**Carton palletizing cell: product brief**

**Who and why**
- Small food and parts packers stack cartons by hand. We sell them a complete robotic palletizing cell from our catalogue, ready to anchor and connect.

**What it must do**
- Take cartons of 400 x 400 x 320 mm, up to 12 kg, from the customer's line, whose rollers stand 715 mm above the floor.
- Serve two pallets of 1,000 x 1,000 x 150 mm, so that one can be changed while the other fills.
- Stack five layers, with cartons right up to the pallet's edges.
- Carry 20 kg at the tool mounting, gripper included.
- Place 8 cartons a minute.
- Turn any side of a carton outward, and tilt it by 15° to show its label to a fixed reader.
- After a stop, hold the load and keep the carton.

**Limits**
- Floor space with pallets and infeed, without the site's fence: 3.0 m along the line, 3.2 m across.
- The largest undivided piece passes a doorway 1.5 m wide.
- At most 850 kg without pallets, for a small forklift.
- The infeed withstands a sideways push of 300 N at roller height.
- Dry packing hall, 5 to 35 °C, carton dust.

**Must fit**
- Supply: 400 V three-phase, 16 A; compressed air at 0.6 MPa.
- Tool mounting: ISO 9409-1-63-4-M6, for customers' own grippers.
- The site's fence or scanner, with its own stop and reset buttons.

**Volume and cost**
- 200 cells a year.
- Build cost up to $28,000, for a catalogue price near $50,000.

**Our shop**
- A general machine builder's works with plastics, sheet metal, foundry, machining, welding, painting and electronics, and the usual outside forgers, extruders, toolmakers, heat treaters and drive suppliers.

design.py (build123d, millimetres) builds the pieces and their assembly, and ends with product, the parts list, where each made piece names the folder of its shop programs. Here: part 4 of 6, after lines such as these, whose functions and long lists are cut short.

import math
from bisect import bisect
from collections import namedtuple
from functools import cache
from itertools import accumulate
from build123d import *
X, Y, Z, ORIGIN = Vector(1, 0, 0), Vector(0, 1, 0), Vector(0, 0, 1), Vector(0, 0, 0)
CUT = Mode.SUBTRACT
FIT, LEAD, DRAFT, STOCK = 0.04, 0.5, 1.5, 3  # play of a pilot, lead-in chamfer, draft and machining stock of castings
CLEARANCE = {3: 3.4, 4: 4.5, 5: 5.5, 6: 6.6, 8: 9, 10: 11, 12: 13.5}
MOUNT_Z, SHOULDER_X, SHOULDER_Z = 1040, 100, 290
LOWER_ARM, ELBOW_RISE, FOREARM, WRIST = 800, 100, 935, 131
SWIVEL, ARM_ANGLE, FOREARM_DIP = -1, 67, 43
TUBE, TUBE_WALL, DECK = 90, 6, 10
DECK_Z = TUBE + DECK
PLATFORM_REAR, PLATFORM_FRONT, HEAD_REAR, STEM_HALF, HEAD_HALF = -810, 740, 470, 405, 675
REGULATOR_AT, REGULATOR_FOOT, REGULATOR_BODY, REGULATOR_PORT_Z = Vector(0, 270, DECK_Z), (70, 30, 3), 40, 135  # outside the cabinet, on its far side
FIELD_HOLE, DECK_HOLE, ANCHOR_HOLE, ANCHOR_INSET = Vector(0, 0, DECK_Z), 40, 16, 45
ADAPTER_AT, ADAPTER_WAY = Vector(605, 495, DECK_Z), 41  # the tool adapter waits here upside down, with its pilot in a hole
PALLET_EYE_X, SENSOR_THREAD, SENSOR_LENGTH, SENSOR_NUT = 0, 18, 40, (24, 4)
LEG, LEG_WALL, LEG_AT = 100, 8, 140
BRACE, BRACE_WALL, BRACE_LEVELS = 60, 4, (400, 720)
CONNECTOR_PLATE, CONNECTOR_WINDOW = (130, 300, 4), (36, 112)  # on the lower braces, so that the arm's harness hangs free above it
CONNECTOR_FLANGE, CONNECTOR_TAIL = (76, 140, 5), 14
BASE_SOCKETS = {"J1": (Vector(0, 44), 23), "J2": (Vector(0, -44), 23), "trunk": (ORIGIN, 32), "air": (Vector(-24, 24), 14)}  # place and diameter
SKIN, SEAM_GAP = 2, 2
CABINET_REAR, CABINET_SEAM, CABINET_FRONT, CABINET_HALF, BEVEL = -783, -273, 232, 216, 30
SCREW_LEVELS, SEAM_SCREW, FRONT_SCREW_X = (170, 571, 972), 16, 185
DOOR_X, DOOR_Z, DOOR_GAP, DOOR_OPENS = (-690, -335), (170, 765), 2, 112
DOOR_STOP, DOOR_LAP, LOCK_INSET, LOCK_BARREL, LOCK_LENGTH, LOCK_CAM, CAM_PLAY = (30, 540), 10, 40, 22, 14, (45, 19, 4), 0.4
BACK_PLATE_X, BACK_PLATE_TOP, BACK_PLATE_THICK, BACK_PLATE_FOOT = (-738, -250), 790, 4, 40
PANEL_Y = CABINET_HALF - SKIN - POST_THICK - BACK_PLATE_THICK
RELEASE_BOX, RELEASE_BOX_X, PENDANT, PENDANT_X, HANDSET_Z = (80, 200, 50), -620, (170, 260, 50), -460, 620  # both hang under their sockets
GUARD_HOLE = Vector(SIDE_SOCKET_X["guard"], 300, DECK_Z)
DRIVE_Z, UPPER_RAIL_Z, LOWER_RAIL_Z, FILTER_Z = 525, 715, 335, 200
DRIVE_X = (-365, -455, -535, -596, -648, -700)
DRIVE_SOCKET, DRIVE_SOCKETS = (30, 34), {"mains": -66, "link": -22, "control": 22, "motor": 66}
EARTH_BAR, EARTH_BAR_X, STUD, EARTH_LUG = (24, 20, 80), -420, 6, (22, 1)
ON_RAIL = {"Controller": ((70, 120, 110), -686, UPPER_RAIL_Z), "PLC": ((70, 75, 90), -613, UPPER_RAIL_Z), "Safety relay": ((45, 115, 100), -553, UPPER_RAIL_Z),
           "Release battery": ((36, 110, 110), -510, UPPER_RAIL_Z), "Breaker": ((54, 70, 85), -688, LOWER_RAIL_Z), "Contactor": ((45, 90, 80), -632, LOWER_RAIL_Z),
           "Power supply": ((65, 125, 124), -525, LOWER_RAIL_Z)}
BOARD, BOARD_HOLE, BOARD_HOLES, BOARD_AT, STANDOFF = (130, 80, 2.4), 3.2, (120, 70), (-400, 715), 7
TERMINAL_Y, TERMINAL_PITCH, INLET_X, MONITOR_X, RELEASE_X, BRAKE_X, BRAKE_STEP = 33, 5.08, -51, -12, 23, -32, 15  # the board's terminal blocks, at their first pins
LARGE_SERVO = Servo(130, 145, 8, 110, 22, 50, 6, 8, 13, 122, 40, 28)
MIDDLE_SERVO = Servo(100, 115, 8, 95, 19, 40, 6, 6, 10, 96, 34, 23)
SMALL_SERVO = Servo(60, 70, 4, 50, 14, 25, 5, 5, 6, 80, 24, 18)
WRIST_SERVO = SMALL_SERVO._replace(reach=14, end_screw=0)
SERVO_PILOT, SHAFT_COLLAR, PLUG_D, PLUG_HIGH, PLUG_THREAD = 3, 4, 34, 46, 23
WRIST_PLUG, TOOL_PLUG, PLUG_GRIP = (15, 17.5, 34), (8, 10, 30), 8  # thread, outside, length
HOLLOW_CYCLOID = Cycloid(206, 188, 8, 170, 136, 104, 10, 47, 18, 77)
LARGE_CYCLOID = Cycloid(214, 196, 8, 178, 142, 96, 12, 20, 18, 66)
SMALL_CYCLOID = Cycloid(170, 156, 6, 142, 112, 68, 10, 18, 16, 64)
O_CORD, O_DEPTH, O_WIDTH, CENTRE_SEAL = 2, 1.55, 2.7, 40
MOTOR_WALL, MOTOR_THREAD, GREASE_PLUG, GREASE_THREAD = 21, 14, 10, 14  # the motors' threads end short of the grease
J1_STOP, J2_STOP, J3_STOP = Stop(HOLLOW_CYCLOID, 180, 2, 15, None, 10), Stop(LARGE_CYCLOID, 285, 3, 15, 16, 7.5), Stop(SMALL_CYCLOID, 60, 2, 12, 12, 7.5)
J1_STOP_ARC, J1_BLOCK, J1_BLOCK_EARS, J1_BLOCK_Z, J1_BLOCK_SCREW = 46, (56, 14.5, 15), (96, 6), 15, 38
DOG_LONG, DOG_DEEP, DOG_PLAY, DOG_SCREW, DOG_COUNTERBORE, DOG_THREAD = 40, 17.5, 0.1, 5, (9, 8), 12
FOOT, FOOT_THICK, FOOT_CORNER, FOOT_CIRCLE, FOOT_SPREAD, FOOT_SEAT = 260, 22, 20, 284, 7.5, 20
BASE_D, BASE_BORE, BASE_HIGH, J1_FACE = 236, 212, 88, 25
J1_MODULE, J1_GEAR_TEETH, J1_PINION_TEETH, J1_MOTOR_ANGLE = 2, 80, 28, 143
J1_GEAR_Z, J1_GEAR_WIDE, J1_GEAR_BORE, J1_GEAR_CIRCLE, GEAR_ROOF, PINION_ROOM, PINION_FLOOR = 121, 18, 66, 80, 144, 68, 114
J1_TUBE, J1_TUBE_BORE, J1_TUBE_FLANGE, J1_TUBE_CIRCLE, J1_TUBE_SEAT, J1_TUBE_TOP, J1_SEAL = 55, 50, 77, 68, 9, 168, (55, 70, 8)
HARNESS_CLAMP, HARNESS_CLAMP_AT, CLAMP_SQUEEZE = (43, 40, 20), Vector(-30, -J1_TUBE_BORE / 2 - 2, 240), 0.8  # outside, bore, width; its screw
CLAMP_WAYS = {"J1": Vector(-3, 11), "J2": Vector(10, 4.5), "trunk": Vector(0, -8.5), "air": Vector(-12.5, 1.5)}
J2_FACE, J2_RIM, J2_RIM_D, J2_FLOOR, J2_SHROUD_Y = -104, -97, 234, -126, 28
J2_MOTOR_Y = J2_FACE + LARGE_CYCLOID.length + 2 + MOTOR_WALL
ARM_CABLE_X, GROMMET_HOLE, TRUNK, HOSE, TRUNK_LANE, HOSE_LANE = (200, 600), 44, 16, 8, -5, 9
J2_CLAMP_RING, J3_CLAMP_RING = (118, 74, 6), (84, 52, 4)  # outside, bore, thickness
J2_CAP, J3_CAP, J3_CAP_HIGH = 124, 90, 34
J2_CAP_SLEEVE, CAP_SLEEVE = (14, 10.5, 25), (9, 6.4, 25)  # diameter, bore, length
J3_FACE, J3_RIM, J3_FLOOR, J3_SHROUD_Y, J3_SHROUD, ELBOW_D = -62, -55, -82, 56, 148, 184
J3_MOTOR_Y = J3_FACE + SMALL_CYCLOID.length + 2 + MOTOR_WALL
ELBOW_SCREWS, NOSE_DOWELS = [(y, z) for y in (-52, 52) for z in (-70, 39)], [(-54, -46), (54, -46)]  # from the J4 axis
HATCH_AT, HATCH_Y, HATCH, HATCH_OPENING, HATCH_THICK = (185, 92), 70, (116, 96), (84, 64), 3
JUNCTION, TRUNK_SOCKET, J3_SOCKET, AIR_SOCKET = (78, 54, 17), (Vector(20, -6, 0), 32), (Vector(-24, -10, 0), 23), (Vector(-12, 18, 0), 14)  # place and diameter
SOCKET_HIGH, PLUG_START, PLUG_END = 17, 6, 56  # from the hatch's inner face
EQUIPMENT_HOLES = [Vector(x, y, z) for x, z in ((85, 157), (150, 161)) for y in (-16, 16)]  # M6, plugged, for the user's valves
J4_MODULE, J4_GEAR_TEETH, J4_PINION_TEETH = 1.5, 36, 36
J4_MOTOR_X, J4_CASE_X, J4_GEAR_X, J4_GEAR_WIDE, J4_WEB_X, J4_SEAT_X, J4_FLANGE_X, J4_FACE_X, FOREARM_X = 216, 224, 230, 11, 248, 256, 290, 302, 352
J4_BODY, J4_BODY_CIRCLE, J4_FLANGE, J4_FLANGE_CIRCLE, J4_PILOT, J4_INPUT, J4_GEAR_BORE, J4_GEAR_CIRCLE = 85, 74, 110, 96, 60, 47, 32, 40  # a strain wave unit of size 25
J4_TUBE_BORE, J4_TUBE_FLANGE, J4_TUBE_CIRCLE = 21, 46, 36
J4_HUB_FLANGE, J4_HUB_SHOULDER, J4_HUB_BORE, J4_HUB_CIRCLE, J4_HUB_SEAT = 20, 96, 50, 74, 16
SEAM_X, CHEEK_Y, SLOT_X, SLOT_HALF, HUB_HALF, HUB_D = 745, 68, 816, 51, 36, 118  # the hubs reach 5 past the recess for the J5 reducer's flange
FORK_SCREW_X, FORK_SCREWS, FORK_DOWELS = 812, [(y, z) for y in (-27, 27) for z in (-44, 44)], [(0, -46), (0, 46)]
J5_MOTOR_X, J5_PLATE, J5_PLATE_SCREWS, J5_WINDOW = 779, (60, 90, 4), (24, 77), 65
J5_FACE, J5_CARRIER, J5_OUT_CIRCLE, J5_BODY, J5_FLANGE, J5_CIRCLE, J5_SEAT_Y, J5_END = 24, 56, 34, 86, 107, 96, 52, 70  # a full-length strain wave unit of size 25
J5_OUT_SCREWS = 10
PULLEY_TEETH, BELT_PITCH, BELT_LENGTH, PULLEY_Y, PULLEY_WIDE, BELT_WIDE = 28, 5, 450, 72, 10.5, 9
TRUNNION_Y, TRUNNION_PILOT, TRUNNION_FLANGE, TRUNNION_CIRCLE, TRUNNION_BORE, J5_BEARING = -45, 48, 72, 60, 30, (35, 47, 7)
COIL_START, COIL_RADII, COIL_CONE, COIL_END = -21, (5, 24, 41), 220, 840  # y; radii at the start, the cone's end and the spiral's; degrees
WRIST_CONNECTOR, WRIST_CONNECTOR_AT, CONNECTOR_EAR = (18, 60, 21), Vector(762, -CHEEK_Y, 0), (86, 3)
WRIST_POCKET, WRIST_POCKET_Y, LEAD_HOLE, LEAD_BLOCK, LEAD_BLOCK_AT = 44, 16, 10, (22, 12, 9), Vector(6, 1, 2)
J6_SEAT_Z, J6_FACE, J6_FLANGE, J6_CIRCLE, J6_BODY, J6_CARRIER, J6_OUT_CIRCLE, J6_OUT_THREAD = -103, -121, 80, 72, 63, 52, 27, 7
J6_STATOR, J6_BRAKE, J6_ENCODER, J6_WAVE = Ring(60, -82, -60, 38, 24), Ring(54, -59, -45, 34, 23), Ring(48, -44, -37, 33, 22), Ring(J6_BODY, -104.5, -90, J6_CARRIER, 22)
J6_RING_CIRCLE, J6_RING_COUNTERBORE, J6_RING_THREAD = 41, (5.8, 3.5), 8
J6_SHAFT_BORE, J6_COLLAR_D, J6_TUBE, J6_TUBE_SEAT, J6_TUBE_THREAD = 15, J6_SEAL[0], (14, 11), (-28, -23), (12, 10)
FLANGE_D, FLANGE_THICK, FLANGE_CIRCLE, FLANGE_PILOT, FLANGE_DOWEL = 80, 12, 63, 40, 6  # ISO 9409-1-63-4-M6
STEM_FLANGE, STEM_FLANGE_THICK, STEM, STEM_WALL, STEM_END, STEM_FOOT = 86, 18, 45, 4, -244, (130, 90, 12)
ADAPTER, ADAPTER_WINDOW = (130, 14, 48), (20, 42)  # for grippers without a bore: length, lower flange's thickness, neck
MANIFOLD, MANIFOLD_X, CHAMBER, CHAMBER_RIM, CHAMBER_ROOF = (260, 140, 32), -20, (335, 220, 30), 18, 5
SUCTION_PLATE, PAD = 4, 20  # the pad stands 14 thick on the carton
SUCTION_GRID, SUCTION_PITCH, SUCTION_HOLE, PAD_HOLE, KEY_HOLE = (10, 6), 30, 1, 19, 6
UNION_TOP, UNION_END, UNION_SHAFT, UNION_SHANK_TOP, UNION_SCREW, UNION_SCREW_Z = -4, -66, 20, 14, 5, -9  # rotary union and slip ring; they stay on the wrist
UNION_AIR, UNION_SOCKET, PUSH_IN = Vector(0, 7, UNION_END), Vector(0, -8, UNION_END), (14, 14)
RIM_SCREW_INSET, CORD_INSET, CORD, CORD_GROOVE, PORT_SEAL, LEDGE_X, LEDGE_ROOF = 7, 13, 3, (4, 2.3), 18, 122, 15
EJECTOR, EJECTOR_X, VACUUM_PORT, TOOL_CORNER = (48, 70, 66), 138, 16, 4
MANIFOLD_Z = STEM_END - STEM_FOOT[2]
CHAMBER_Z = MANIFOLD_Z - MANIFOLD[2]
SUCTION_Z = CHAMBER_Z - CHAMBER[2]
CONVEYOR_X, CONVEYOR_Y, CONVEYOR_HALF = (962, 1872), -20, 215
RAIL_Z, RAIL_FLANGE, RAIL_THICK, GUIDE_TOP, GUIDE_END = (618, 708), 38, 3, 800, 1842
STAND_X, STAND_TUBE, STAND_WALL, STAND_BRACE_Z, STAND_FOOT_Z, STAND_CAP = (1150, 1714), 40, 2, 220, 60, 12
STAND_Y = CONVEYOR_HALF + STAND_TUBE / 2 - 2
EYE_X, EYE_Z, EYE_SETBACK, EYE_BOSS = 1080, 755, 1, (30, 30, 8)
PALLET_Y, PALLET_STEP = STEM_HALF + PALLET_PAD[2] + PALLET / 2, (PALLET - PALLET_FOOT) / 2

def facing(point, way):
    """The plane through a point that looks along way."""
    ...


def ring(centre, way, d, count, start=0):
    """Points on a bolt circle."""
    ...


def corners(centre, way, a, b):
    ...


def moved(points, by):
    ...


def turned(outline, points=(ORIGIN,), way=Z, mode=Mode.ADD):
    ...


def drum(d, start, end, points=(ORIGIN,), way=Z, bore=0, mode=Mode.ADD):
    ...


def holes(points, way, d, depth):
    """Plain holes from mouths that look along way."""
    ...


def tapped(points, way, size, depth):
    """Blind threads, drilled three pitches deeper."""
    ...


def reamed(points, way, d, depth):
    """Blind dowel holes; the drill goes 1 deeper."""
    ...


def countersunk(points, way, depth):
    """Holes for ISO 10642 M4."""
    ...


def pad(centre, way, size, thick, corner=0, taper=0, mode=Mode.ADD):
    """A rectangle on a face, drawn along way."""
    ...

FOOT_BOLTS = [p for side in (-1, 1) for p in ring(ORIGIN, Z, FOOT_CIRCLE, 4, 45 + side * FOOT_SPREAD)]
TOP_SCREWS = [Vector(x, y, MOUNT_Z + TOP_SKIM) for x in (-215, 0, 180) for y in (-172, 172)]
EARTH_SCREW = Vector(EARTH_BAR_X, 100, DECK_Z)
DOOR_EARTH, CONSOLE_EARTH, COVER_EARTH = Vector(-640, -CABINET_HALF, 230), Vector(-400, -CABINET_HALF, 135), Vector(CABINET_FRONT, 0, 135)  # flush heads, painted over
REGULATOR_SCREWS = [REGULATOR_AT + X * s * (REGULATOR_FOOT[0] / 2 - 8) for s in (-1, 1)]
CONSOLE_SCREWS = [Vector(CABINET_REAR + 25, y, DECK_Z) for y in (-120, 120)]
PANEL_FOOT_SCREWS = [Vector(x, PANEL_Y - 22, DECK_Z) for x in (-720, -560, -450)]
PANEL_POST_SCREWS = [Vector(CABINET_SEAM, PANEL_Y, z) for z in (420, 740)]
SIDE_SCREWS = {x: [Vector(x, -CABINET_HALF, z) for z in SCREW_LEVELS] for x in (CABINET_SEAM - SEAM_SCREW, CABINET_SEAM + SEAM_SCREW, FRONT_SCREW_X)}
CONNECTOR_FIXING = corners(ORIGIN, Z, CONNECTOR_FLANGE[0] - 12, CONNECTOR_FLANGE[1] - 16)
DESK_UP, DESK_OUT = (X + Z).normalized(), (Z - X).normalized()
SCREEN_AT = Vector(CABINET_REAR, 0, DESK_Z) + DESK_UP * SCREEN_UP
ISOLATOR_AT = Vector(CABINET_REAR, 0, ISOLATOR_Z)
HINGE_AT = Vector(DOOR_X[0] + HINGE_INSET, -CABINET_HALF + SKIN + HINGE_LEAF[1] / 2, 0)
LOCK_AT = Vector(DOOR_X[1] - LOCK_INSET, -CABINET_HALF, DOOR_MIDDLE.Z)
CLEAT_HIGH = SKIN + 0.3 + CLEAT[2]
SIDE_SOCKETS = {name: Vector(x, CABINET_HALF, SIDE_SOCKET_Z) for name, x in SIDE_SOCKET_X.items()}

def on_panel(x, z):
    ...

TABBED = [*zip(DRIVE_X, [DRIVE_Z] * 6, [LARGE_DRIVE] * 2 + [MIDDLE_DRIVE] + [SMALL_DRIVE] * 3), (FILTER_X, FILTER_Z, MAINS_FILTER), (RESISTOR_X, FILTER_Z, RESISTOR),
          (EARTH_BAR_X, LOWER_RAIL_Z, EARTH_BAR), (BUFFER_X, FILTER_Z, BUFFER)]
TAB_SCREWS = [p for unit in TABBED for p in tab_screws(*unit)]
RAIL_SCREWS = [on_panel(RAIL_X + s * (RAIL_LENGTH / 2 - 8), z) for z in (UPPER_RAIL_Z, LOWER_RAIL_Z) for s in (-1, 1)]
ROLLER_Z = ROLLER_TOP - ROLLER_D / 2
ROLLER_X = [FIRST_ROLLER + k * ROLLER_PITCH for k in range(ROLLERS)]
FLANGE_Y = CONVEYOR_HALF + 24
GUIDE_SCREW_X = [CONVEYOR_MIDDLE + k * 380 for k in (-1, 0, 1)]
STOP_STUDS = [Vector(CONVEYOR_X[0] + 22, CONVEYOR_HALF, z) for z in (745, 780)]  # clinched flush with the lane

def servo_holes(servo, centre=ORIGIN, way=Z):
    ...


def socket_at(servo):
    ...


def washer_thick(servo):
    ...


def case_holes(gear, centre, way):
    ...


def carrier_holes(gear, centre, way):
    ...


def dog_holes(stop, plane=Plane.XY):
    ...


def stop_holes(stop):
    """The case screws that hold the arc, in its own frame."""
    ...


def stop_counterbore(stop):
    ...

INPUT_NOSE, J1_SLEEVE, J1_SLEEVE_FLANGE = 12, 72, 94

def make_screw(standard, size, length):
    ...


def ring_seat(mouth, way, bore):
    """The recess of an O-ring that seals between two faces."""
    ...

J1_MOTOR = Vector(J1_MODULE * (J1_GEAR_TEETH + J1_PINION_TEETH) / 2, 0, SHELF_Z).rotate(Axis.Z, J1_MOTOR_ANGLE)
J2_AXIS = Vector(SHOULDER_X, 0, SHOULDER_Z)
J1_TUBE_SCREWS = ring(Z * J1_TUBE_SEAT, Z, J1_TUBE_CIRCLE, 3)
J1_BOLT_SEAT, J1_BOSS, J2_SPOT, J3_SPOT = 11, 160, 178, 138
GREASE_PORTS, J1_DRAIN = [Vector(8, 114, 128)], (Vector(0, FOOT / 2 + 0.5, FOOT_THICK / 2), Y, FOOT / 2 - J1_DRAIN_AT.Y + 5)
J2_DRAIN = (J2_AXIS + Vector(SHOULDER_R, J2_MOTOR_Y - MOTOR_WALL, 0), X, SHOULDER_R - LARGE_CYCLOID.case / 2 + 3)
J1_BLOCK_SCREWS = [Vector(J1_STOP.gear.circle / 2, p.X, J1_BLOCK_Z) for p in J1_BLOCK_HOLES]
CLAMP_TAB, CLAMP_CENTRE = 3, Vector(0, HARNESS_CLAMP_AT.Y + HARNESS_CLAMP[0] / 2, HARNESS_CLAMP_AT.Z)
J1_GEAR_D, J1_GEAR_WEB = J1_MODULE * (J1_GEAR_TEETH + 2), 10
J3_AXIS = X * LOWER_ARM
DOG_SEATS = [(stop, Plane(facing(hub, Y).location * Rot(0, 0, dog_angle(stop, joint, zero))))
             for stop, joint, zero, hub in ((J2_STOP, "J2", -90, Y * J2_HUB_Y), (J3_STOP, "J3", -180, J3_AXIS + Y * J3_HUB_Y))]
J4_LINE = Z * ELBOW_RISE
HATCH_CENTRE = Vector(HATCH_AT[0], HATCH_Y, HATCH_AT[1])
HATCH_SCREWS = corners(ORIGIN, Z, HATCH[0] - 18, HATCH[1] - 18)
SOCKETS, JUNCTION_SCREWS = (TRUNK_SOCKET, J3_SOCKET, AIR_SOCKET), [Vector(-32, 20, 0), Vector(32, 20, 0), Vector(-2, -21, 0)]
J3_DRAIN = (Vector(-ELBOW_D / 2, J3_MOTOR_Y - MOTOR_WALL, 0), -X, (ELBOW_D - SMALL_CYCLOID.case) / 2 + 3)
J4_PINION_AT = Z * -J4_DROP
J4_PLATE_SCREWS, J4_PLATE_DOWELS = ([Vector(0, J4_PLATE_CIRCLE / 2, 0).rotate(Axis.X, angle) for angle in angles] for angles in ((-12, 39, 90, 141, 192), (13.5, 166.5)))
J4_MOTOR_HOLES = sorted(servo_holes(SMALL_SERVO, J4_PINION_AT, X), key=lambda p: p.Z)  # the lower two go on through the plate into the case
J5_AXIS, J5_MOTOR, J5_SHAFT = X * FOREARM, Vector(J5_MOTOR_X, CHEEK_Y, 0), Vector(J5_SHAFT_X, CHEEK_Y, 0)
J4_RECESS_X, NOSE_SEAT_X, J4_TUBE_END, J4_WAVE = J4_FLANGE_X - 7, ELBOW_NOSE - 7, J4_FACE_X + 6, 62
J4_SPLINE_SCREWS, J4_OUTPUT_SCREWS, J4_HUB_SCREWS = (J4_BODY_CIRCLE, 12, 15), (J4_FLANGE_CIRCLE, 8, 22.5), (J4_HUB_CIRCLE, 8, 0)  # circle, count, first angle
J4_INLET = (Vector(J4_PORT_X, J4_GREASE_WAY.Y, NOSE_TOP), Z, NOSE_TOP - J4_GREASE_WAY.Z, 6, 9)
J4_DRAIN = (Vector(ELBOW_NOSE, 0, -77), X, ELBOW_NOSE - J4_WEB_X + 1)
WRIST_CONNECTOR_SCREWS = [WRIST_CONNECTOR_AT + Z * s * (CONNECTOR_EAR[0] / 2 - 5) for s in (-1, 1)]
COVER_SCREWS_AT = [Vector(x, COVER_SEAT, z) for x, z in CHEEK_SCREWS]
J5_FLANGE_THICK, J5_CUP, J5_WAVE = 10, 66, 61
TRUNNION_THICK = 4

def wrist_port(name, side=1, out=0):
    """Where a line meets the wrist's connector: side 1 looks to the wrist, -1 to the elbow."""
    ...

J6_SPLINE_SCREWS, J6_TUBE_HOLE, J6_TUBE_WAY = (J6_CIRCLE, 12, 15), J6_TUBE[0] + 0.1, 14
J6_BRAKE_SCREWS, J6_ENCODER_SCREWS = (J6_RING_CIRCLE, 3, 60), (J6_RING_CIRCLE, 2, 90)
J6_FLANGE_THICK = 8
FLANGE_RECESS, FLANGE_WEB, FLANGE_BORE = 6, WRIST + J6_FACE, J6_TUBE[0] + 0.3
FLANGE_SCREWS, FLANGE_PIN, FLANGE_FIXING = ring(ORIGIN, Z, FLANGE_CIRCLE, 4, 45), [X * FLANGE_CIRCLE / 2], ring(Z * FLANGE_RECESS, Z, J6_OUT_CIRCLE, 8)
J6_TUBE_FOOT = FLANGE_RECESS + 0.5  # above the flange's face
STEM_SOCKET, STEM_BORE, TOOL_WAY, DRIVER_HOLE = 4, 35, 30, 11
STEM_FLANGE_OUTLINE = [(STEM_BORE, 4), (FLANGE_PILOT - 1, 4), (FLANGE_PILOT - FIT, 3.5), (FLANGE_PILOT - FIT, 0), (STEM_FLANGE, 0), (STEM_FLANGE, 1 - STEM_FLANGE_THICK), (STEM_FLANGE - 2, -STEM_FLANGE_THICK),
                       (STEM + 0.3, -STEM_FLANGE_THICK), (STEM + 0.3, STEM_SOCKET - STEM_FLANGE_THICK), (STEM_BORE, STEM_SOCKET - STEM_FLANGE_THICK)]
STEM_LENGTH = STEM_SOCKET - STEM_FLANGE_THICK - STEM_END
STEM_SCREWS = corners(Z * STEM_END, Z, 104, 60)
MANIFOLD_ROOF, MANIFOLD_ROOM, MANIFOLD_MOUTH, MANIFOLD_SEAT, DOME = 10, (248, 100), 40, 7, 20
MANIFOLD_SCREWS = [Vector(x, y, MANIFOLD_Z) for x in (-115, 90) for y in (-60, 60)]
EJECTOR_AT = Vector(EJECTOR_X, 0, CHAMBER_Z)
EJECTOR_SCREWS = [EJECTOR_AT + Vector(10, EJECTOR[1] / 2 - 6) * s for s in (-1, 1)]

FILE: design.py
RIM_SCREWS = [Vector(x, s * (CHAMBER[1] / 2 - RIM_SCREW_INSET), SUCTION_Z) for x in (-150, -50, 50, 150) for s in (-1, 1)] + [Vector(s * (CHAMBER[0] / 2 - RIM_SCREW_INSET), 0, SUCTION_Z) for s in (-1, 1)]
KEY_HOLES = moved(RIM_SCREWS, Z * -SUCTION_Z)  # the key's way through the pad
SUCTION_HOLES = [Vector((i - (SUCTION_GRID[0] - 1) / 2) * SUCTION_PITCH, (j - (SUCTION_GRID[1] - 1) / 2) * SUCTION_PITCH, 0) for i in range(SUCTION_GRID[0]) for j in range(SUCTION_GRID[1])]


def make_stem_flange():
    with BuildPart() as flange:
        turned(STEM_FLANGE_OUTLINE)
        holes(FLANGE_SCREWS, Z, CLEARANCE[6], STEM_FLANGE_THICK)
        reamed(FLANGE_PIN, Z, FLANGE_DOWEL, 10)
        holes([Z * UNION_SCREW_Z], X, UNION_SCREW, STEM_FLANGE)
    return flange.part


def make_tool_adapter():
    """Slides over the union and repeats the tool flange's pattern below it; hose and cable leave through its two windows."""
    long, foot, neck = ADAPTER
    end, pilot = Z * -long, FLANGE_RECESS - long
    with BuildPart() as adapter:
        turned([*STEM_FLANGE_OUTLINE[:7], (neck, -STEM_FLANGE_THICK), (neck, foot - long), (FLANGE_D, foot - long), (FLANGE_D, 0.5 - long), (FLANGE_D - 1, -long),
                (FLANGE_PILOT + 1, -long), (FLANGE_PILOT, 0.5 - long), (FLANGE_PILOT, pilot), (STEM_BORE, pilot)])
        pad(Vector(0, -neck, foot - long + 3 + ADAPTER_WINDOW[1] / 2), Y, ADAPTER_WINDOW, 2 * neck, 9, mode=CUT)
        holes(FLANGE_SCREWS, Z, CLEARANCE[6], STEM_FLANGE_THICK)
        reamed(FLANGE_PIN, Z, FLANGE_DOWEL, 10)
        holes([Z * UNION_SCREW_Z], X, UNION_SCREW, STEM_FLANGE)
        holes(moved(FLANGE_SCREWS, end), -Z, 6, foot)
        holes(moved(FLANGE_PIN, end), -Z, FLANGE_DOWEL + FIT / 2, foot)
    return adapter.part


def make_union_housing():
    """Of a rotary union with a slip ring; the stem slides over it and turns it. Its lower end has a push-in fitting and a socket for the gripper."""
    with BuildPart() as housing:
        turned([(0, UNION_END), (STEM_BORE - 2, UNION_END), (STEM_BORE - FIT, UNION_END + 2), (STEM_BORE - FIT, UNION_TOP), (0, UNION_TOP)])
        drum(PUSH_IN[0], -PUSH_IN[1], 0, [UNION_AIR])
        drum(TOOL_PLUG[0], -PLUG_GRIP - 1, 0, [UNION_SOCKET])
        drum(UNION_SHAFT + 0.1, UNION_END + 15, UNION_TOP, mode=CUT)
    return housing.part


def make_union_shaft():
    """Hose and cable are potted in its threaded shank, and reach to the wrist's connector."""
    with BuildPart() as shaft:
        with BuildSketch(Plane.XY.offset(UNION_TOP)):
            RegularPolygon(17 / 2, 6, major_radius=False)
        extrude(amount=FLANGE_RECESS - 1 - UNION_TOP)
        drum(UNION_SHAFT, UNION_END + 15.1, UNION_TOP)
        drum(J6_TUBE[0], UNION_TOP, J6_TUBE_FOOT)
        drum(J6_TUBE_THREAD[0], J6_TUBE_FOOT, UNION_SHANK_TOP)
    return shaft.part


def make_stem_tube():
    with BuildPart() as tube:
        drum(STEM, 0, STEM_LENGTH, bore=STEM - 2 * STEM_WALL)
    return tube.part


def make_stem_foot():
    top = Z * STEM_END
    with BuildPart() as foot:
        pad(top, -Z, STEM_FOOT, STEM_FOOT[2], 6)
        holes([top], Z, TOOL_WAY, STEM_FOOT[2])
        holes(STEM_SCREWS, Z, CLEARANCE[6], STEM_FOOT[2])
        holes(moved(FLANGE_SCREWS, top), Z, DRIVER_HOLE, STEM_FOOT[2])  # the driver's way to the flange screws
    return foot.part


def manifold_room(plane):
    with BuildSketch(plane) as room:
        with Locations((MANIFOLD_X, 0)):
            RectangleRounded(*MANIFOLD_ROOM, 12)
        with Locations((MANIFOLD_X + MANIFOLD[0] / 2, 0)):
            Rectangle(60, MANIFOLD_MOUTH)
    return room.sketch


def make_manifold():
    top = Z * MANIFOLD_Z
    with BuildPart() as manifold:
        pad(top + X * MANIFOLD_X, -Z, MANIFOLD, MANIFOLD[2], TOOL_CORNER)
        extrude(manifold_room(Plane.XY.offset(CHAMBER_Z)), MANIFOLD[2] - MANIFOLD_ROOF, mode=CUT)
        holes([top], Z, TOOL_WAY, MANIFOLD_ROOF)
        holes(moved(STEM_SCREWS, Z * -STEM_FOOT[2]), Z, 6, MANIFOLD_ROOF)
        holes(MANIFOLD_SCREWS, Z, 11, MANIFOLD_SEAT)
        holes(MANIFOLD_SCREWS, Z, CLEARANCE[6], MANIFOLD[2])
    return manifold.part


ROOM_HALF, ROOM_CORNER = CHAMBER[0] / 2 - CHAMBER_RIM, 12
CHAMBER_ROOMS = ((ROOM_HALF, LEDGE_ROOF), (LEDGE_X, CHAMBER_ROOF))  # end and roof: under the ejector the roof is thick enough for blind threads


def cord_line(plane, grow=0):
    """A sketch whose outline is the middle of the chamber's seal."""
    with BuildSketch(plane) as line:
        RectangleRounded(*[size - 2 * (CORD_INSET - grow) for size in CHAMBER[:2]], ROOM_CORNER + CHAMBER_RIM - CORD_INSET + grow)
    return line.sketch


def make_chamber_seal():
    with BuildPart() as seal:
        with BuildSketch(Plane((0, CHAMBER[1] / 2 - CORD_INSET, 0), z_dir=X)):
            Circle(CORD / 2)
        sweep(path=cord_line(Plane.XY).face().outer_wire())
    return seal.part


def chamber_room(plane, end):
    with BuildSketch(plane) as room:
        with Locations(((end - ROOM_HALF) / 2, 0)):
            RectangleRounded(end + ROOM_HALF, CHAMBER[1] - 2 * CHAMBER_RIM, ROOM_CORNER)
        with Locations([(p.X, p.Y) for p in MANIFOLD_SCREWS]):
            Circle(DOME / 2, mode=CUT)
    return room.sketch


def make_chamber():
    rim = Plane.XY.offset(SUCTION_Z)
    with BuildPart() as chamber:
        pad(Z * CHAMBER_Z, -Z, CHAMBER, CHAMBER[2], TOOL_CORNER)
        for end, thick in CHAMBER_ROOMS:
            extrude(chamber_room(rim, end), CHAMBER[2] - thick, mode=CUT)
        extrude(cord_line(rim, CORD_GROOVE[0] / 2) - cord_line(rim, -CORD_GROOVE[0] / 2), CORD_GROOVE[1], dir=Z, mode=CUT)
        tapped(moved(MANIFOLD_SCREWS, Z * -MANIFOLD[2]), Z, 6, 17)
        holes([EJECTOR_AT], Z, VACUUM_PORT, LEDGE_ROOF)
        ring_seat(EJECTOR_AT, Z, PORT_SEAL)
        tapped(EJECTOR_SCREWS, Z, 5, 9)
        tapped(RIM_SCREWS, -Z, 4, 10)
    return chamber.part


def make_suction_plate():
    with BuildPart() as plate:
        pad(Z * SUCTION_Z, -Z, CHAMBER, SUCTION_PLATE, TOOL_CORNER)
        holes(moved(SUCTION_HOLES, Z * SUCTION_Z), Z, SUCTION_HOLE, SUCTION_PLATE)
        countersunk(moved(RIM_SCREWS, Z * -SUCTION_PLATE), -Z, SUCTION_PLATE)
    return plate.part


def make_foam_pad():
    with BuildPart() as foam:
        pad(ORIGIN, Z, CHAMBER, PAD, TOOL_CORNER)
        holes(SUCTION_HOLES, -Z, PAD_HOLE, PAD)
        holes(KEY_HOLES, -Z, KEY_HOLE, PAD)
    return foam.part


EJECTOR_BASE = 6


def make_ejector():
    """Ejector with vacuum valve, blow-off valve, check valve, vacuum switch and silencer."""
    long, wide, high = EJECTOR
    with BuildPart() as ejector:
        pad(EJECTOR_AT, Z, EJECTOR, EJECTOR_BASE, 3)
        pad(EJECTOR_AT, Z, (long, wide - 24), high, 4)
        drum(30, 0, wide / 2, [EJECTOR_AT + Vector(8.5, 0, high - 22)], -Y)
        holes([EJECTOR_AT], -Z, VACUUM_PORT, 25)
        holes(EJECTOR_SCREWS, -Z, CLEARANCE[5], EJECTOR_BASE)
    return ejector.part


# ---------------------------------------------------------------- where things stand

def place(point, way=Z, x=None):
    return (facing(point, way) if x is None else Plane(point, x_dir=x, z_dir=way)).location


def point_of(frame, point):
    return (frame * Pos(point)).position


def way_of(frame, way):
    return point_of(frame, way) - frame.position


FLOOR, BASE_AT, CONVEYOR_AT = Location(), Pos(0, 0, MOUNT_Z), Pos(0, CONVEYOR_Y, 0)
TURRET_AT = BASE_AT * Rot(0, 0, SWIVEL)
ARM_AT = TURRET_AT * Pos(J2_AXIS) * Rot(0, -ARM_ANGLE, 0)
ELBOW_AT = ARM_AT * Pos(J3_AXIS) * Rot(0, ARM_ANGLE + FOREARM_DIP, 0)
FOREARM_AT = ELBOW_AT * Pos(J4_LINE)
WRIST_AT = FOREARM_AT * Pos(J5_AXIS) * Rot(0, -FOREARM_DIP, 0)
TOOL_AT = WRIST_AT * Pos(0, 0, -WRIST) * Rot(0, 0, -SWIVEL)
J6_OUTPUT_AT = TOOL_AT * Pos(0, 0, WRIST)

J1_INPUT_AT = TURRET_AT * Rot(0, 0, J1_MOTOR_ANGLE)
J1_MOTOR_AT = TURRET_AT * place(J1_MOTOR, -Z, -X)
J1_ROTOR_AT = TURRET_AT * Pos(J1_MOTOR) * Rot(0, 0, J1_MOTOR_ANGLE + 180 / J1_PINION_TEETH) * Rot(180, 0, 0)
J2_CASE_AT, J2_CARRIER_AT = TURRET_AT * place(J2_AXIS + Y * J2_FACE, Y), ARM_AT * place(Y * J2_FACE, Y)
J2_MOTOR_AT = TURRET_AT * place(J2_AXIS + Y * J2_MOTOR_Y, -Y)
J3_CASE_AT, J3_CARRIER_AT = ELBOW_AT * place(Y * J3_FACE, Y, -Z), ARM_AT * place(J3_AXIS + Y * J3_FACE, Y)
J3_MOTOR_AT = ELBOW_AT * place(Y * J3_MOTOR_Y, -Y, -Z)
J4_AT = FOREARM_AT * place(ORIGIN, X)
J4_MOTOR_AT = FOREARM_AT * place(X * J4_MOTOR_X + J4_PINION_AT, X)
J4_ROTOR_AT = J4_MOTOR_AT * Rot(0, 0, 180 / J4_PINION_TEETH)
J5_AT, J5_OUTPUT_AT, J5_MOTOR_AT = FOREARM_AT * place(J5_AXIS, Y), WRIST_AT * place(ORIGIN, Y), FOREARM_AT * place(J5_SHAFT, Y, -Z)
J5_PLATE_AT, TRUNNION_AT = FOREARM_AT * place(J5_SHAFT, Y), FOREARM_AT * place(J5_AXIS + Y * TRUNNION_Y, Y)
PULLEYS_AT = [J5_MOTOR_AT * Pos(0, 0, PULLEY_Y - CHEEK_Y), J5_AT * Pos(0, 0, PULLEY_Y)]
HATCH_PLACE, COVERS_AT = ELBOW_AT * place(HATCH_CENTRE, Y), [FOREARM_AT, FOREARM_AT * Rot(180, 0, 0)]
CONNECTOR_AT = Pos(0, 0, BRACE_LEVELS[0] + BRACE / 2 + CONNECTOR_PLATE[2])
STOPS = {"J1": (J1_STOP, TURRET_AT * Pos(0, 0, J1_FACE)), "J2": (J2_STOP, J2_CASE_AT), "J3": (J3_STOP, J3_CASE_AT)}
STOP_ARCS_AT = {joint: case * Pos(0, 0, stop.gear.flange_at - stop.thick) * Rot(0, 0, stop.middle) for joint, (stop, case) in STOPS.items()}
DOGS_AT = [ARM_AT * plane.location for _, plane in DOG_SEATS]
SIDE_SOCKETS_AT = [place(p, Y) for p in SIDE_SOCKETS.values()]
SMALL_SOCKET = Vector(0, SMALL_SERVO.square / 2, -SMALL_SERVO.stator - SMALL_SERVO.brake - SMALL_SERVO.encoder / 2)
WRIST_PLUGS_AT = [J4_MOTOR_AT * place(SMALL_SOCKET, Y), J5_MOTOR_AT * place(SMALL_SOCKET, Y), FOREARM_AT * place(wrist_port("J6", 1, PLUG_GRIP + 1), X)]
TOOL_PLUGS_AT = [FOREARM_AT * place(wrist_port("tool", 1, PLUG_GRIP + 1), X), TOOL_AT * place(UNION_SOCKET - Z * (PLUG_GRIP + 1), -Z)]
GUIDE_STUDS_AT = [CONVEYOR_AT * place(Vector(p.X, s * p.Y, p.Z), Y * s) for s in (-1, 1) for p in STOP_STUDS]
SCREEN_PLACE, ISOLATOR_PLACE = place(SCREEN_AT, DESK_OUT), place(ISOLATOR_AT, -X)
HINGES_AT = [Pos(HINGE_AT + Z * DOOR_Z[1]), Pos(HINGE_AT + Z * DOOR_Z[0]) * Rot(0, 180, 0)]
LOCK_PLACE = place(LOCK_AT, -Y)
ADAPTER_PLACE = place(ADAPTER_AT, -Z)
PALLET_SENSORS_AT = [place(Vector(PALLET_EYE_X, s * STEM_HALF, TUBE / 2), Y * -s) for s in (-1, 1)]
PALLET_PADS_AT = [place(Vector(PALLET_EYE_X + k * PALLET_STEP, s * STEM_HALF, TUBE / 2), Y * s) for s in (-1, 1) for k in (-1, 0, 1)]
SENSOR_AT = CONVEYOR_AT * place(Vector(EYE_X, CONVEYOR_HALF, EYE_Z), Y)
ROLLERS_AT = [CONVEYOR_AT * place(Vector(x, 0, ROLLER_Z), Y) for x in ROLLER_X]
MOTOR_ROLLER = 2
IDLERS_AT = ROLLERS_AT[:MOTOR_ROLLER] + ROLLERS_AT[MOTOR_ROLLER + 1:]
STAND = [Vector(x, CONVEYOR_Y + y, 0) for x in STAND_X for y in (-STAND_Y, STAND_Y)]
CROSS_TUBE_X = (PLATFORM_REAR + TUBE / 2, -LEG_AT, LEG_AT, HEAD_REAR + TUBE / 2)
LEGS = corners(Z * DECK_Z, Z, 2 * LEG_AT, 2 * LEG_AT)
POST_Y = CABINET_HALF - SKIN
BOARD_PLACE = place(on_panel(*BOARD_AT) - Y * (STANDOFF + 1), -Y)
O_RING_Z = O_DEPTH / 2
STUDS_AT = [place(point + way * SKIN, way, wire) for point, way, wire in ((DOOR_EARTH, Y, Z), (CONSOLE_EARTH, Y, -X), (COVER_EARTH, -X, Y))]
LUGS_AT = [*STUDS_AT, Pos(EARTH_SCREW)]
TUBE_SEALS_AT = [BASE_AT * place(Z * J1_TUBE_SEAT), BASE_AT * place(Z * J1_FACE, -Z)]
CENTRE_SEALS_AT = [ARM_AT * place(Y * J2_FACE, -Y), ARM_AT * place(J3_AXIS + Y * J3_FACE, -Y)]


def rail_place(name, shift=0):
    return place(on_panel(ON_RAIL[name][1] + shift, ON_RAIL[name][2]), -Y)


def case_seat(gear):
    return Z * (gear.flange_at + gear.flange_thick + O_RING_Z)


def reach_to(swing, radius, rise, turn=0):
    out, up = radius - SHOULDER_X, WRIST_AT.position.Z + rise - MOUNT_Z - SHOULDER_Z
    span, fore = math.hypot(out, up), math.hypot(FOREARM, ELBOW_RISE)
    arm = math.atan2(up, out) + math.acos((LOWER_ARM ** 2 + span ** 2 - fore ** 2) / (2 * LOWER_ARM * span))
    dip = math.degrees(math.atan2(LOWER_ARM * math.sin(arm) - up, out - LOWER_ARM * math.cos(arm)) + math.atan2(ELBOW_RISE, FOREARM))
    lean, drop = ARM_ANGLE - math.degrees(arm), dip - FOREARM_DIP
    return {"J1": swing, "J2": round(lean, 1), "J3": round(lean - drop, 1), "J4": 0, "J5": round(drop, 1), "J6": turn}


Screws = namedtuple("Screws", "standard size length body frame points way")
CAP, BUTTON, SUNK, SET = "ISO4762", "ISO7380", "ISO10642", "ISO4026"


def motor_screws(servo, length, on, frame):
    return Screws(CAP, servo.screw, length, on, frame, servo_holes(servo, Z * -servo.flange), -Z)

def case_screws(joint, on):
    """Those of a reducer's case, less the longer ones that also hold the stop."""
    stop, case = STOPS[joint]
    taken = [p.rotate(Axis.Z, stop.middle) + Z * stop.gear.flange_at for p in stop_holes(stop)]
    return Screws(CAP, stop.gear.screw, 30, on, case, [p for p in case_holes(stop.gear, Z * stop.gear.flange_at, Z) if all((p - q).length > 1 for q in taken)], -Z)


def stop_screws(joint, length, on):
    stop = STOPS[joint][0]
    return Screws(CAP, stop.gear.screw, length, on, STOP_ARCS_AT[joint], moved(stop_holes(stop), Z * stop_counterbore(stop)[1]), -Z)


def dog_screws(k):
    return Screws(CAP, DOG_SCREW, 20, "lower arm", DOGS_AT[k], moved(dog_holes(DOG_SEATS[k][0]), Z * -DOG_COUNTERBORE[1]), Z)


def j6_ring_screws(size, pattern, length):
    return Screws(CAP, 3, length, "wrist", WRIST_AT, ring(Z * (size.low + J6_RING_COUNTERBORE[1]), Z, *pattern), -Z)


def far_side(points):
    return [Vector(p.X, -p.Y, p.Z) for p in points]


# Screws of class 12.9 at the reducers and stops, else 8.8; all in arm and tool have thread locker. Grease plugs, both caps' screws and the J4 gear case's faces and screws have sealant.
COVER_SCREWS = SIDE_SCREWS[CABINET_SEAM + SEAM_SCREW] + SIDE_SCREWS[FRONT_SCREW_X]
SCREWS = {
    "Near cover screw": Screws(BUTTON, 6, 8, "frame", FLOOR, COVER_SCREWS + SIDE_SCREWS[CABINET_SEAM - SEAM_SCREW], -Y),
    "Far cover screw": Screws(BUTTON, 6, 8, "frame", FLOOR, far_side(COVER_SCREWS + SIDE_SCREWS[CABINET_SEAM - SEAM_SCREW]), Y),
    "Top cover screw": Screws(BUTTON, 5, 10, "frame", FLOOR, moved(TOP_SCREWS, Z * SKIN), Z),
    "Cleat screw": Screws(CAP, 6, 12, "frame", FLOOR, moved(CONSOLE_SCREWS, Z * CLEAT_HIGH), Z),
    "Regulator screw": Screws(CAP, 6, 12, "frame", FLOOR, moved(REGULATOR_SCREWS, Z * REGULATOR_FOOT[2]), Z),
    "Adapter screw": Screws(CAP, 6, 30, "frame", ADAPTER_PLACE, moved(FLANGE_SCREWS, Z * -STEM_FLANGE_THICK), -Z),
    "Panel foot screw": Screws(CAP, 6, 12, "frame", FLOOR, moved(PANEL_FOOT_SCREWS, Z * BACK_PLATE_THICK), Z),
    "Panel post screw": Screws(CAP, 6, 10, "frame", FLOOR, PANEL_POST_SCREWS, -Y),
    "Earth screw": Screws(CAP, 6, 10, "frame", FLOOR, [EARTH_SCREW + Z * EARTH_LUG[1]], Z),
    "Cam screw": Screws(CAP, 6, 8, "lock", LOCK_PLACE, [Z * (-LOCK_LENGTH - LOCK_CAM[2])], -Z),
    "Unit screw": Screws(CAP, 4, 8, "frame", FLOOR, moved(TAB_SCREWS, Y * -3), -Y),
    "Rail screw": Screws(CAP, 4, 6, "frame", FLOOR, moved(RAIL_SCREWS, -Y), -Y),
    "Board screw": Screws(CAP, 3, 8, "frame", BOARD_PLACE, corners(Z * BOARD[2], Z, *BOARD_HOLES), Z),
    "Connector screw": Screws(CAP, 4, 10, "frame", CONNECTOR_AT, moved(CONNECTOR_FIXING, Z * CONNECTOR_FLANGE[2]), Z),
    "Foot bolt": Screws(CAP, 12, 40, "frame", BASE_AT, moved(FOOT_BOLTS, Z * FOOT_SEAT), Z),
    "J1 carrier screw": Screws(CAP, 10, 30, "frame", BASE_AT, carrier_holes(HOLLOW_CYCLOID, Z * J1_BOLT_SEAT, Z), -Z),
    "J1 tube screw": Screws(CAP, 4, 12, "frame", BASE_AT, moved(J1_TUBE_SCREWS, Z * -4), -Z),
    "J1 block screw": Screws(CAP, 8, 20, "frame", BASE_AT, moved(J1_BLOCK_SCREWS, Z * -J1_BLOCK_EARS[1]), -Z),
    "J1 drain plug": Screws(SET, GREASE_PLUG, 10, "frame", BASE_AT, [J1_DRAIN[0] - Y], Y),
    "J1 case screw": case_screws("J1", "turret"),
    "J1 stop screw": stop_screws("J1", 35, "turret"),
    "Harness clamp screw": Screws(CAP, 6, 12, "turret", TURRET_AT, [HARNESS_CLAMP_AT + Y * CLAMP_TAB], Y),
    "J1 gear screw": Screws(CAP, 5, 20, "J1 input", J1_INPUT_AT, ring(Z * (J1_GEAR_Z + J1_GEAR_WEB), Z, J1_GEAR_CIRCLE, 6), Z),
    "J1 pinion screw": Screws(CAP, 8, 20, "J1 rotor", J1_ROTOR_AT, [Z * (LARGE_SERVO.reach + 1 + washer_thick(LARGE_SERVO))], Z),
    "J1 motor screw": motor_screws(LARGE_SERVO, 25, "turret", J1_MOTOR_AT),
    "J1 grease plug": Screws(SET, GREASE_PLUG, 10, "turret", TURRET_AT, GREASE_PORTS, Y),
    "J2 case screw": case_screws("J2", "turret"),
    "J2 stop screw": stop_screws("J2", 40, "turret"),
    "J2 motor screw": motor_screws(LARGE_SERVO, 25, "turret", J2_MOTOR_AT),
    "J2 input screw": Screws(CAP, 8, 40, "J2 rotor", J2_CASE_AT, [Z * INPUT_NOSE], -Z),
    "J2 carrier screw": Screws(CAP, 12, 45, "lower arm", ARM_AT, carrier_holes(LARGE_CYCLOID, Y * (J2_FLOOR - J2_CLAMP_RING[2]), Y), -Y),
    "J2 drain plug": Screws(SET, GREASE_PLUG, 10, "turret", TURRET_AT, [J2_DRAIN[0] - X * 1.5], X),
    "J2 cap screw": Screws(BUTTON, GREASE_PLUG, 40, "lower arm", ARM_AT, [Y * (J2_FLOOR - J2_CAP_SLEEVE[2])], -Y),
    "J2 dog screw": dog_screws(0),
    "J3 dog screw": dog_screws(1),
    "J3 carrier screw": Screws(CAP, 10, 40, "lower arm", ARM_AT, carrier_holes(SMALL_CYCLOID, J3_AXIS + Y * (J3_FLOOR - J3_CLAMP_RING[2]), Y), -Y),
    "J3 cap screw": Screws(BUTTON, 6, 40, "lower arm", ARM_AT, [J3_AXIS + Y * (J3_FLOOR - J3_CAP_HIGH + 9)], -Y),
    "J3 drain plug": Screws(SET, GREASE_PLUG, 10, "elbow", ELBOW_AT, [J3_DRAIN[0] + X * 1.5], -X),
    "J3 case screw": case_screws("J3", "elbow"),
    "J3 stop screw": stop_screws("J3", 35, "elbow"),
    "Equipment plug": Screws(SET, 6, 6, "elbow", ELBOW_AT, EQUIPMENT_HOLES, Z),
    "J3 motor screw": motor_screws(MIDDLE_SERVO, 20, "elbow", J3_MOTOR_AT),
    "J3 input screw": Screws(CAP, 6, 45, "J3 rotor", J3_CASE_AT, [Z * INPUT_NOSE], -Z),
    "Hatch screw": Screws(BUTTON, 4, 10, "elbow", HATCH_PLACE, moved(HATCH_SCREWS, Z * HATCH_THICK), Z),
    "Junction screw": Screws(BUTTON, 4, 12, "elbow", HATCH_PLACE, moved(JUNCTION_SCREWS, Z * HATCH_THICK), Z),
    "Nose screw": Screws(CAP, 6, 80, "elbow", FOREARM_AT, [Vector(NOSE_SEAT_X, y, z) for y, z in ELBOW_SCREWS], X),
    "J4 spline screw": Screws(CAP, 4, 16, "elbow", J4_AT, ring(Z * J4_WEB_X, Z, *J4_SPLINE_SCREWS), -Z),
    "J4 plate screw": Screws(CAP, 4, 16, "elbow", FOREARM_AT, moved(J4_PLATE_SCREWS, X * J4_MOTOR_X), -X),
    "J4 motor screw": Screws(CAP, 4, 12, "elbow", FOREARM_AT, moved(J4_MOTOR_HOLES[2:], X * (J4_MOTOR_X - SMALL_SERVO.flange)), -X),
    "J4 through screw": Screws(CAP, 4, 25, "elbow", FOREARM_AT, moved(J4_MOTOR_HOLES[:2], X * (J4_MOTOR_X - SMALL_SERVO.flange)), -X),
    "J4 gear screw": Screws(CAP, 3, 16, "J4 input", J4_AT, ring(Z * J4_GEAR_X, Z, J4_GEAR_CIRCLE, 6), -Z),
    "J4 pinion screw": Screws(CAP, 5, 12, "J4 rotor", J4_ROTOR_AT, [Z * (SMALL_SERVO.reach + 1 + washer_thick(SMALL_SERVO))], Z),
    "J4 output screw": Screws(CAP, 5, 25, "forearm", J4_AT, ring(Z * J4_FLANGE_X, Z, *J4_OUTPUT_SCREWS), -Z),
    "J4 hub screw": Screws(CAP, 6, 45, "forearm", J4_AT, ring(Z * (J4_FACE_X + J4_HUB_SEAT), Z, *J4_HUB_SCREWS), -Z),
    "J4 grease plug": Screws(SET, 6, 6, "elbow", FOREARM_AT, [J4_INLET[0] - Z], Z),
    "J4 drain plug": Screws(SET, GREASE_PLUG, 10, "elbow", FOREARM_AT, [J4_DRAIN[0]], X),
    "J4 tube screw": Screws(CAP, 3, 10, "forearm", J4_AT, ring(Z * J4_TUBE_END, Z, J4_TUBE_CIRCLE, 3), Z),
    "Fork screw": Screws(CAP, 6, 80, "forearm", FOREARM_AT, [Vector(FORK_SCREW_X, y, z) for y, z in FORK_SCREWS], X),
    "J5 motor screw": motor_screws(WRIST_SERVO, 10, "forearm", J5_MOTOR_AT),
    "J5 plate screw": Screws(BUTTON, 4, 12, "forearm", FOREARM_AT, corners(J5_MOTOR + Y * J5_PLATE[2], Y, *J5_PLATE_SCREWS), Y),
    "J5 spline screw": Screws(CAP, 5, 25, "forearm", J5_AT, ring(Z * (J5_SEAT_Y + J5_FLANGE_THICK), Z, J5_CIRCLE, 8), Z),
    "Trunnion screw": Screws(CAP, 4, 12, "forearm", TRUNNION_AT, ring(Z * -TRUNNION_THICK, Z, TRUNNION_CIRCLE, 4), -Z),
    "Belt cover screw": Screws(CAP, 4, 10, "forearm", COVERS_AT[0], COVER_SCREWS_AT, Y),
    "Cable cover screw": Screws(CAP, 4, 10, "forearm", COVERS_AT[1], COVER_SCREWS_AT, Y),
    "Motor pulley screw": Screws(SET, 4, 6, "J5 rotor", PULLEYS_AT[0], [Vector(-SMALL_SERVO.shaft / 2 - 6, 0, PULLEY_WIDE / 2)], -X),
    "Wrist pulley screw": Screws(SET, 4, 6, "J5 input", PULLEYS_AT[1], [Vector(-SMALL_SERVO.shaft / 2 - 6, 0, PULLEY_WIDE / 2)], -X),
    "J5 output screw": Screws(CAP, 5, 16, "wrist", J5_OUTPUT_AT, ring(Z * WRIST_POCKET_Y, Z, J5_OUT_CIRCLE, J5_OUT_SCREWS), -Z),
    "J6 spline screw": Screws(CAP, 3, 16, "wrist", WRIST_AT, ring(Z * (J6_SEAT_Z - J6_FLANGE_THICK), Z, *J6_SPLINE_SCREWS), -Z),
    "J6 brake screw": j6_ring_screws(J6_BRAKE, J6_BRAKE_SCREWS, 25),
    "J6 encoder screw": j6_ring_screws(J6_ENCODER, J6_ENCODER_SCREWS, 10),
    "Lead block screw": Screws(CAP, 3, 16, "wrist", WRIST_AT, [Y * (LEAD_BLOCK_AT.Y + J6_RING_COUNTERBORE[1])], -Y),
    "Wrist connector screw": Screws(CAP, 4, 10, "forearm", FOREARM_AT, moved(WRIST_CONNECTOR_SCREWS, Y * -CONNECTOR_EAR[1]), -Y),
    "J6 output screw": Screws(SUNK, 4, 10, "tool", TOOL_AT, FLANGE_FIXING, -Z),
    "Union screw": Screws(SET, UNION_SCREW, 20, "tool", TOOL_AT, [Vector((FIT - STEM_BORE) / 2 - 20, 0, UNION_SCREW_Z)], -X),
    "Tool screw": Screws(CAP, 6, 30, "tool", TOOL_AT, moved(FLANGE_SCREWS, Z * -STEM_FLANGE_THICK), -Z),
    "Stem screw": Screws(CAP, 6, 20, "tool", TOOL_AT, STEM_SCREWS, Z),
    "Manifold screw": Screws(CAP, 6, 40, "tool", TOOL_AT, moved(MANIFOLD_SCREWS, Z * -MANIFOLD_SEAT), Z),
    "Ejector screw": Screws(CAP, 5, 12, "tool", TOOL_AT, moved(EJECTOR_SCREWS, Z * EJECTOR_BASE), Z),
    "Suction plate screw": Screws(SUNK, 4, 12, "tool", TOOL_AT, moved(RIM_SCREWS, Z * -SUCTION_PLATE), -Z),
    "Stand screw": Screws(CAP, 8, 16, "frame", FLOOR, moved(STAND, Z * (RAIL_Z[0] + RAIL_THICK)), Z),
    "Guide screw": Screws(BUTTON, 6, 16, "frame", CONVEYOR_AT, [Vector(x, s * FLANGE_Y, RAIL_Z[1] + RAIL_THICK) for x in GUIDE_SCREW_X for s in (-1, 1)], Z),
}
CONVEYOR_NUTS_AT = [CONVEYOR_AT * place(p - Z * 2 * RAIL_THICK, -Z) for p in SCREWS["Guide screw"].points] + [at * Pos(0, 0, 2 * RAIL_THICK) for at in GUIDE_STUDS_AT]
SENSORS_AT = [SENSOR_AT * Pos(0, 0, EYE_SETBACK), *[at * Pos(0, 0, -SENSOR_NUT[1]) for at in PALLET_SENSORS_AT]]
SENSOR_NUTS_AT = [SENSOR_AT * Pos(0, 0, RAIL_THICK + EYE_BOSS[2]), *SENSORS_AT[1:]]


def screws(name):
    s = SCREWS[name]
    return [s.frame * place(p, s.way) * make_screw(s.standard, s.size, s.length) for p in s.points]


def cable(d, finish, *stations):
    """A cable round corners (body, point), bent to a little over three diameters."""
    through = [[stations[0][0], stations[0][1], (stations[1][1] - stations[0][1]).normalized()]]
    for (_, a), (on, b), (_, c) in zip(stations, stations[1:], stations[2:]):
        come, go = (b - a).normalized(), (c - b).normalized()
        reach = 3.2 * d * math.tan(math.radians(come.get_angle(go)) / 2)
        for point, way in ((b - come * reach, come), (b + go * reach, go)):
            if (point - through[-1][1]).dot(way) > 1.5:
                through.append([on, point, way])
    through.append([stations[-1][0], stations[-1][1], (stations[-1][1] - stations[-2][1]).normalized()])
    return {"d": d, "finish": finish, "through": through}


def on(body_name, frame, *points):
    return [(body_name, point_of(frame, Vector(p))) for p in points]


# ---------------------------------------------------------------- cables and air line

MAINS_CABLE, AIR_LINE = 14, 8
BLACK, ORANGE, GREY, BLUE, EARTH, SAFETY = "black rubber", "orange rubber", "light grey rubber", "blue plastic", "green plastic", "yellow plastic"
CONNECTOR_END, UNDER_BRACE = CONNECTOR_AT.position.Z - CONNECTOR_TAIL, 310


def fixed(*points):
    return on("frame", FLOOR, *points)


def terminal(name, side=1, shift=0):
    """The upper or lower terminal of a unit on a rail."""
    (_, deep, high), x, z = ON_RAIL[name]
    return Vector(x + shift, PANEL_Y - deep + 12, z + side * (high / 2 - 9))


def drive_socket(k, name, across=0, up=0):
    return Vector(DRIVE_X[k] + across, PANEL_Y - TABBED[k][2][1] - 14, DRIVE_Z + DRIVE_SOCKETS[name] + up)


def unit_terminal(k, shift=0):
    x, z, size = TABBED[k]
    return Vector(x + shift, PANEL_Y - size[1], z)


def board_terminal(x, side):
    return point_of(BOARD_PLACE, Vector(x - side * TERMINAL_PITCH / 2, side * TERMINAL_Y, BOARD[2] + 8))


def jumper(d, finish, a, b, y):
    """Between two terminals that look toward the door."""
    return cable(d, finish, *fixed(a, (a.X, y, a.Z), (b.X, y, b.Z), b))


def chain(d, finish, name, y, across, levels):
    """From drive to drive."""
    return [jumper(d, finish, drive_socket(k, name, across, levels[0]), drive_socket(k + 1, name, -across, levels[1]), y) for k in range(5)]


def to_connector(d, finish, start, y, pin):
    """From the back plate, under the pedestal's lower brace and up into the base connector."""
    return cable(d, finish, *fixed(start, (start.X, y, start.Z), (-245, y, start.Z), (-245, y, UNDER_BRACE), (*pin, UNDER_BRACE), (*pin, CONNECTOR_END)))


def to_operator(d, finish, start, y, end, way):
    """From the back plate to a unit in the console's skin, whose terminals look along way."""
    return cable(d, finish, *fixed(start, (start.X, y, start.Z), end + way * 8 * d, end))


def to_conveyor(d, start, y, lane, *rest):
    """Down through the deck, forward through the platform's tubes, over the floor and up the far leg."""
    leg = STAND[1]
    return cable(d, GREY, *fixed(start, (start.X, y, start.Z), (-250, lane, 250), (0, lane, 250), (0, lane, TUBE / 2), (PLATFORM_FRONT + 25, lane, TUBE / 2), (PLATFORM_FRONT + 60, lane, d / 2 + 0.5),
                                 (leg.X - 60, leg.Y + 70 + lane, d / 2 + 0.5), (leg.X, leg.Y + 70 + lane, 60), (leg.X + lane, leg.Y + 28, 160), (leg.X + lane, leg.Y + 28, RAIL_Z[0] - 60), *rest))


def to_pallet(start, y, side, sensor):
    lane = Vector(FIELD_HOLE.X - 9, side * 10, 0)
    return cable(4, GREY, *fixed(start, (start.X, y, start.Z), (-250, lane.Y, 230), lane + Z * 230, lane + Z * TUBE / 2, point_of(sensor, Z * 200), point_of(sensor, Z * SENSOR_LENGTH)))


def earth_terminal(k):
    return unit_terminal(8) + Z * (12 * k - 30)


def to_lug(k, body_name, y, *way):
    """From the earth bar to a ring terminal."""
    start, long = earth_terminal(k), EARTH_LUG[0]
    return cable(4, EARTH, *fixed(start, (start.X, y, start.Z), *way), *on(body_name, LUGS_AT[k], (long + 28, 0, 40), (long + 20, 0, 2.5), (long, 0, 2.5)))


def to_handset(name, x, size):
    """The stretching lead from a plug on the console's far side to the foot of its unit."""
    plug, y, foot = SIDE_SOCKETS[name] + Y * PLUG_END, GUARD_HOLE.Y, Vector(x, CABINET_HALF + size[2] / 2, HANDSET_Z - size[1] / 2)
    return cable(8, BLACK, *fixed(plug, (plug.X, y, plug.Z), (x, y, DECK_Z + 60), (x, foot.Y, DECK_Z + 60), foot))


def up_j1(name, rise):
    """From the base connector, free for 780 through pedestal and cable tube, and so far on past the clamp on the turret."""
    start, grip = BASE_SOCKETS[name][0] + Z * (SOCKET_HIGH if name == "air" else PLUG_END), CLAMP_CENTRE + CLAMP_WAYS[name]
    return on("frame", CONNECTOR_AT, start, start + Z * 60) + fixed((grip.X, grip.Y, MOUNT_Z - 200)) + on("turret", TURRET_AT, (grip.X, grip.Y, J1_TUBE_TOP - 10), grip, grip + Z * rise)


def plug_mouth(servo, out=0):
    return socket_at(servo) + Vector(-30 - out, PLUG_HIGH - 12, 0)


def small_plug_end(body_name, at, size, out):
    """Straight into a small plug from so far behind it."""
    end = Z * (size[2] - PLUG_GRIP)
    return on(body_name, at, end + Z * out, end)


def up_the_arm(name, lane, end):
    """From the base connector to the elbow's hatch, with a loop behind J2 that can wrap the shoulder, and one across the J3 axis behind its motor."""
    low, high = ARM_CABLE_X
    return (up_j1(name, 35) + on("turret", TURRET_AT, (-10 + lane, 10, 340), (-10 + lane, 10, 400), (-65 + lane, 135 - lane, 470), (30, 150 - lane, 555 - lane))
            + on("lower arm", ARM_AT, (low, 10, lane), (low, -100, lane), (low, -168, lane), (400, -152, lane), (high, -137, lane), (high, -30, lane), (high + 60, 50, 45 + lane))
            + on("elbow", ELBOW_AT, (-25 - lane, 198, -45)) + on("elbow", HATCH_PLACE, (end.X, end.Y, 115), end))


def through_j4(x, y, z):
    """From the junction's back, through the cable tube."""
    return (on("elbow", FOREARM_AT, (x, HATCH_Y - JUNCTION[2], z), (x, y, z), (J4_MOTOR_X - 10, y, z))
            + on("forearm", FOREARM_AT, (J4_TUBE_END + 10, y, z), (FOREARM_X + 50, y, z)))


def to_wrist_connector(d, name, x, y, z):
    end = wrist_port(name, -1)
    return cable(d, BLACK, *through_j4(x, y, z), *on("forearm", FOREARM_AT, (SEAM_X - 160, y - 34, end.Z), end - X * 35, end))

def coil(start, level):
    """Points and directions of a line that leaves the wrist at an angle about J5, and winds out to its level under the cheek cover."""
    (first, inner, outer), start = COIL_RADII, start + FOREARM_DIP
    sweep = COIL_END - start

    def spot(angle):
        cone, spiral = min(angle / COIL_CONE, 1), max(angle - COIL_CONE, 0) / (sweep - COIL_CONE)
        radius = first + (inner - first) * math.sin(cone * math.pi / 2) ** 2 + (outer - inner) * spiral
        return point_of(FOREARM_AT, J5_AXIS + Vector(radius, COIL_START + (level - COIL_START) * math.sin(cone * math.pi / 2), 0).rotate(Axis.Y, -start - angle))

    count = round(sweep / 30)
    return [["forearm" if k else "wrist", spot(sweep * k / count), (spot(sweep * k / count + 1) - spot(sweep * k / count - 1)).normalized()] for k in range(count + 1)]


def round_j5(d, inside, spiral, outside):
    """From the wrist through the spiral to the wrist's connector."""
    (_, first, enter), (_, last, leave) = spiral[0], spiral[-1]
    before, after = cable(d, BLACK, *inside, ("wrist", first + enter * (COIL_START - 2)), ("wrist", first)), cable(d, BLACK, ("forearm", last), ("forearm", last + leave * 30), *outside)
    return {**before, "through": before["through"][:-1] + spiral + after["through"][1:]}
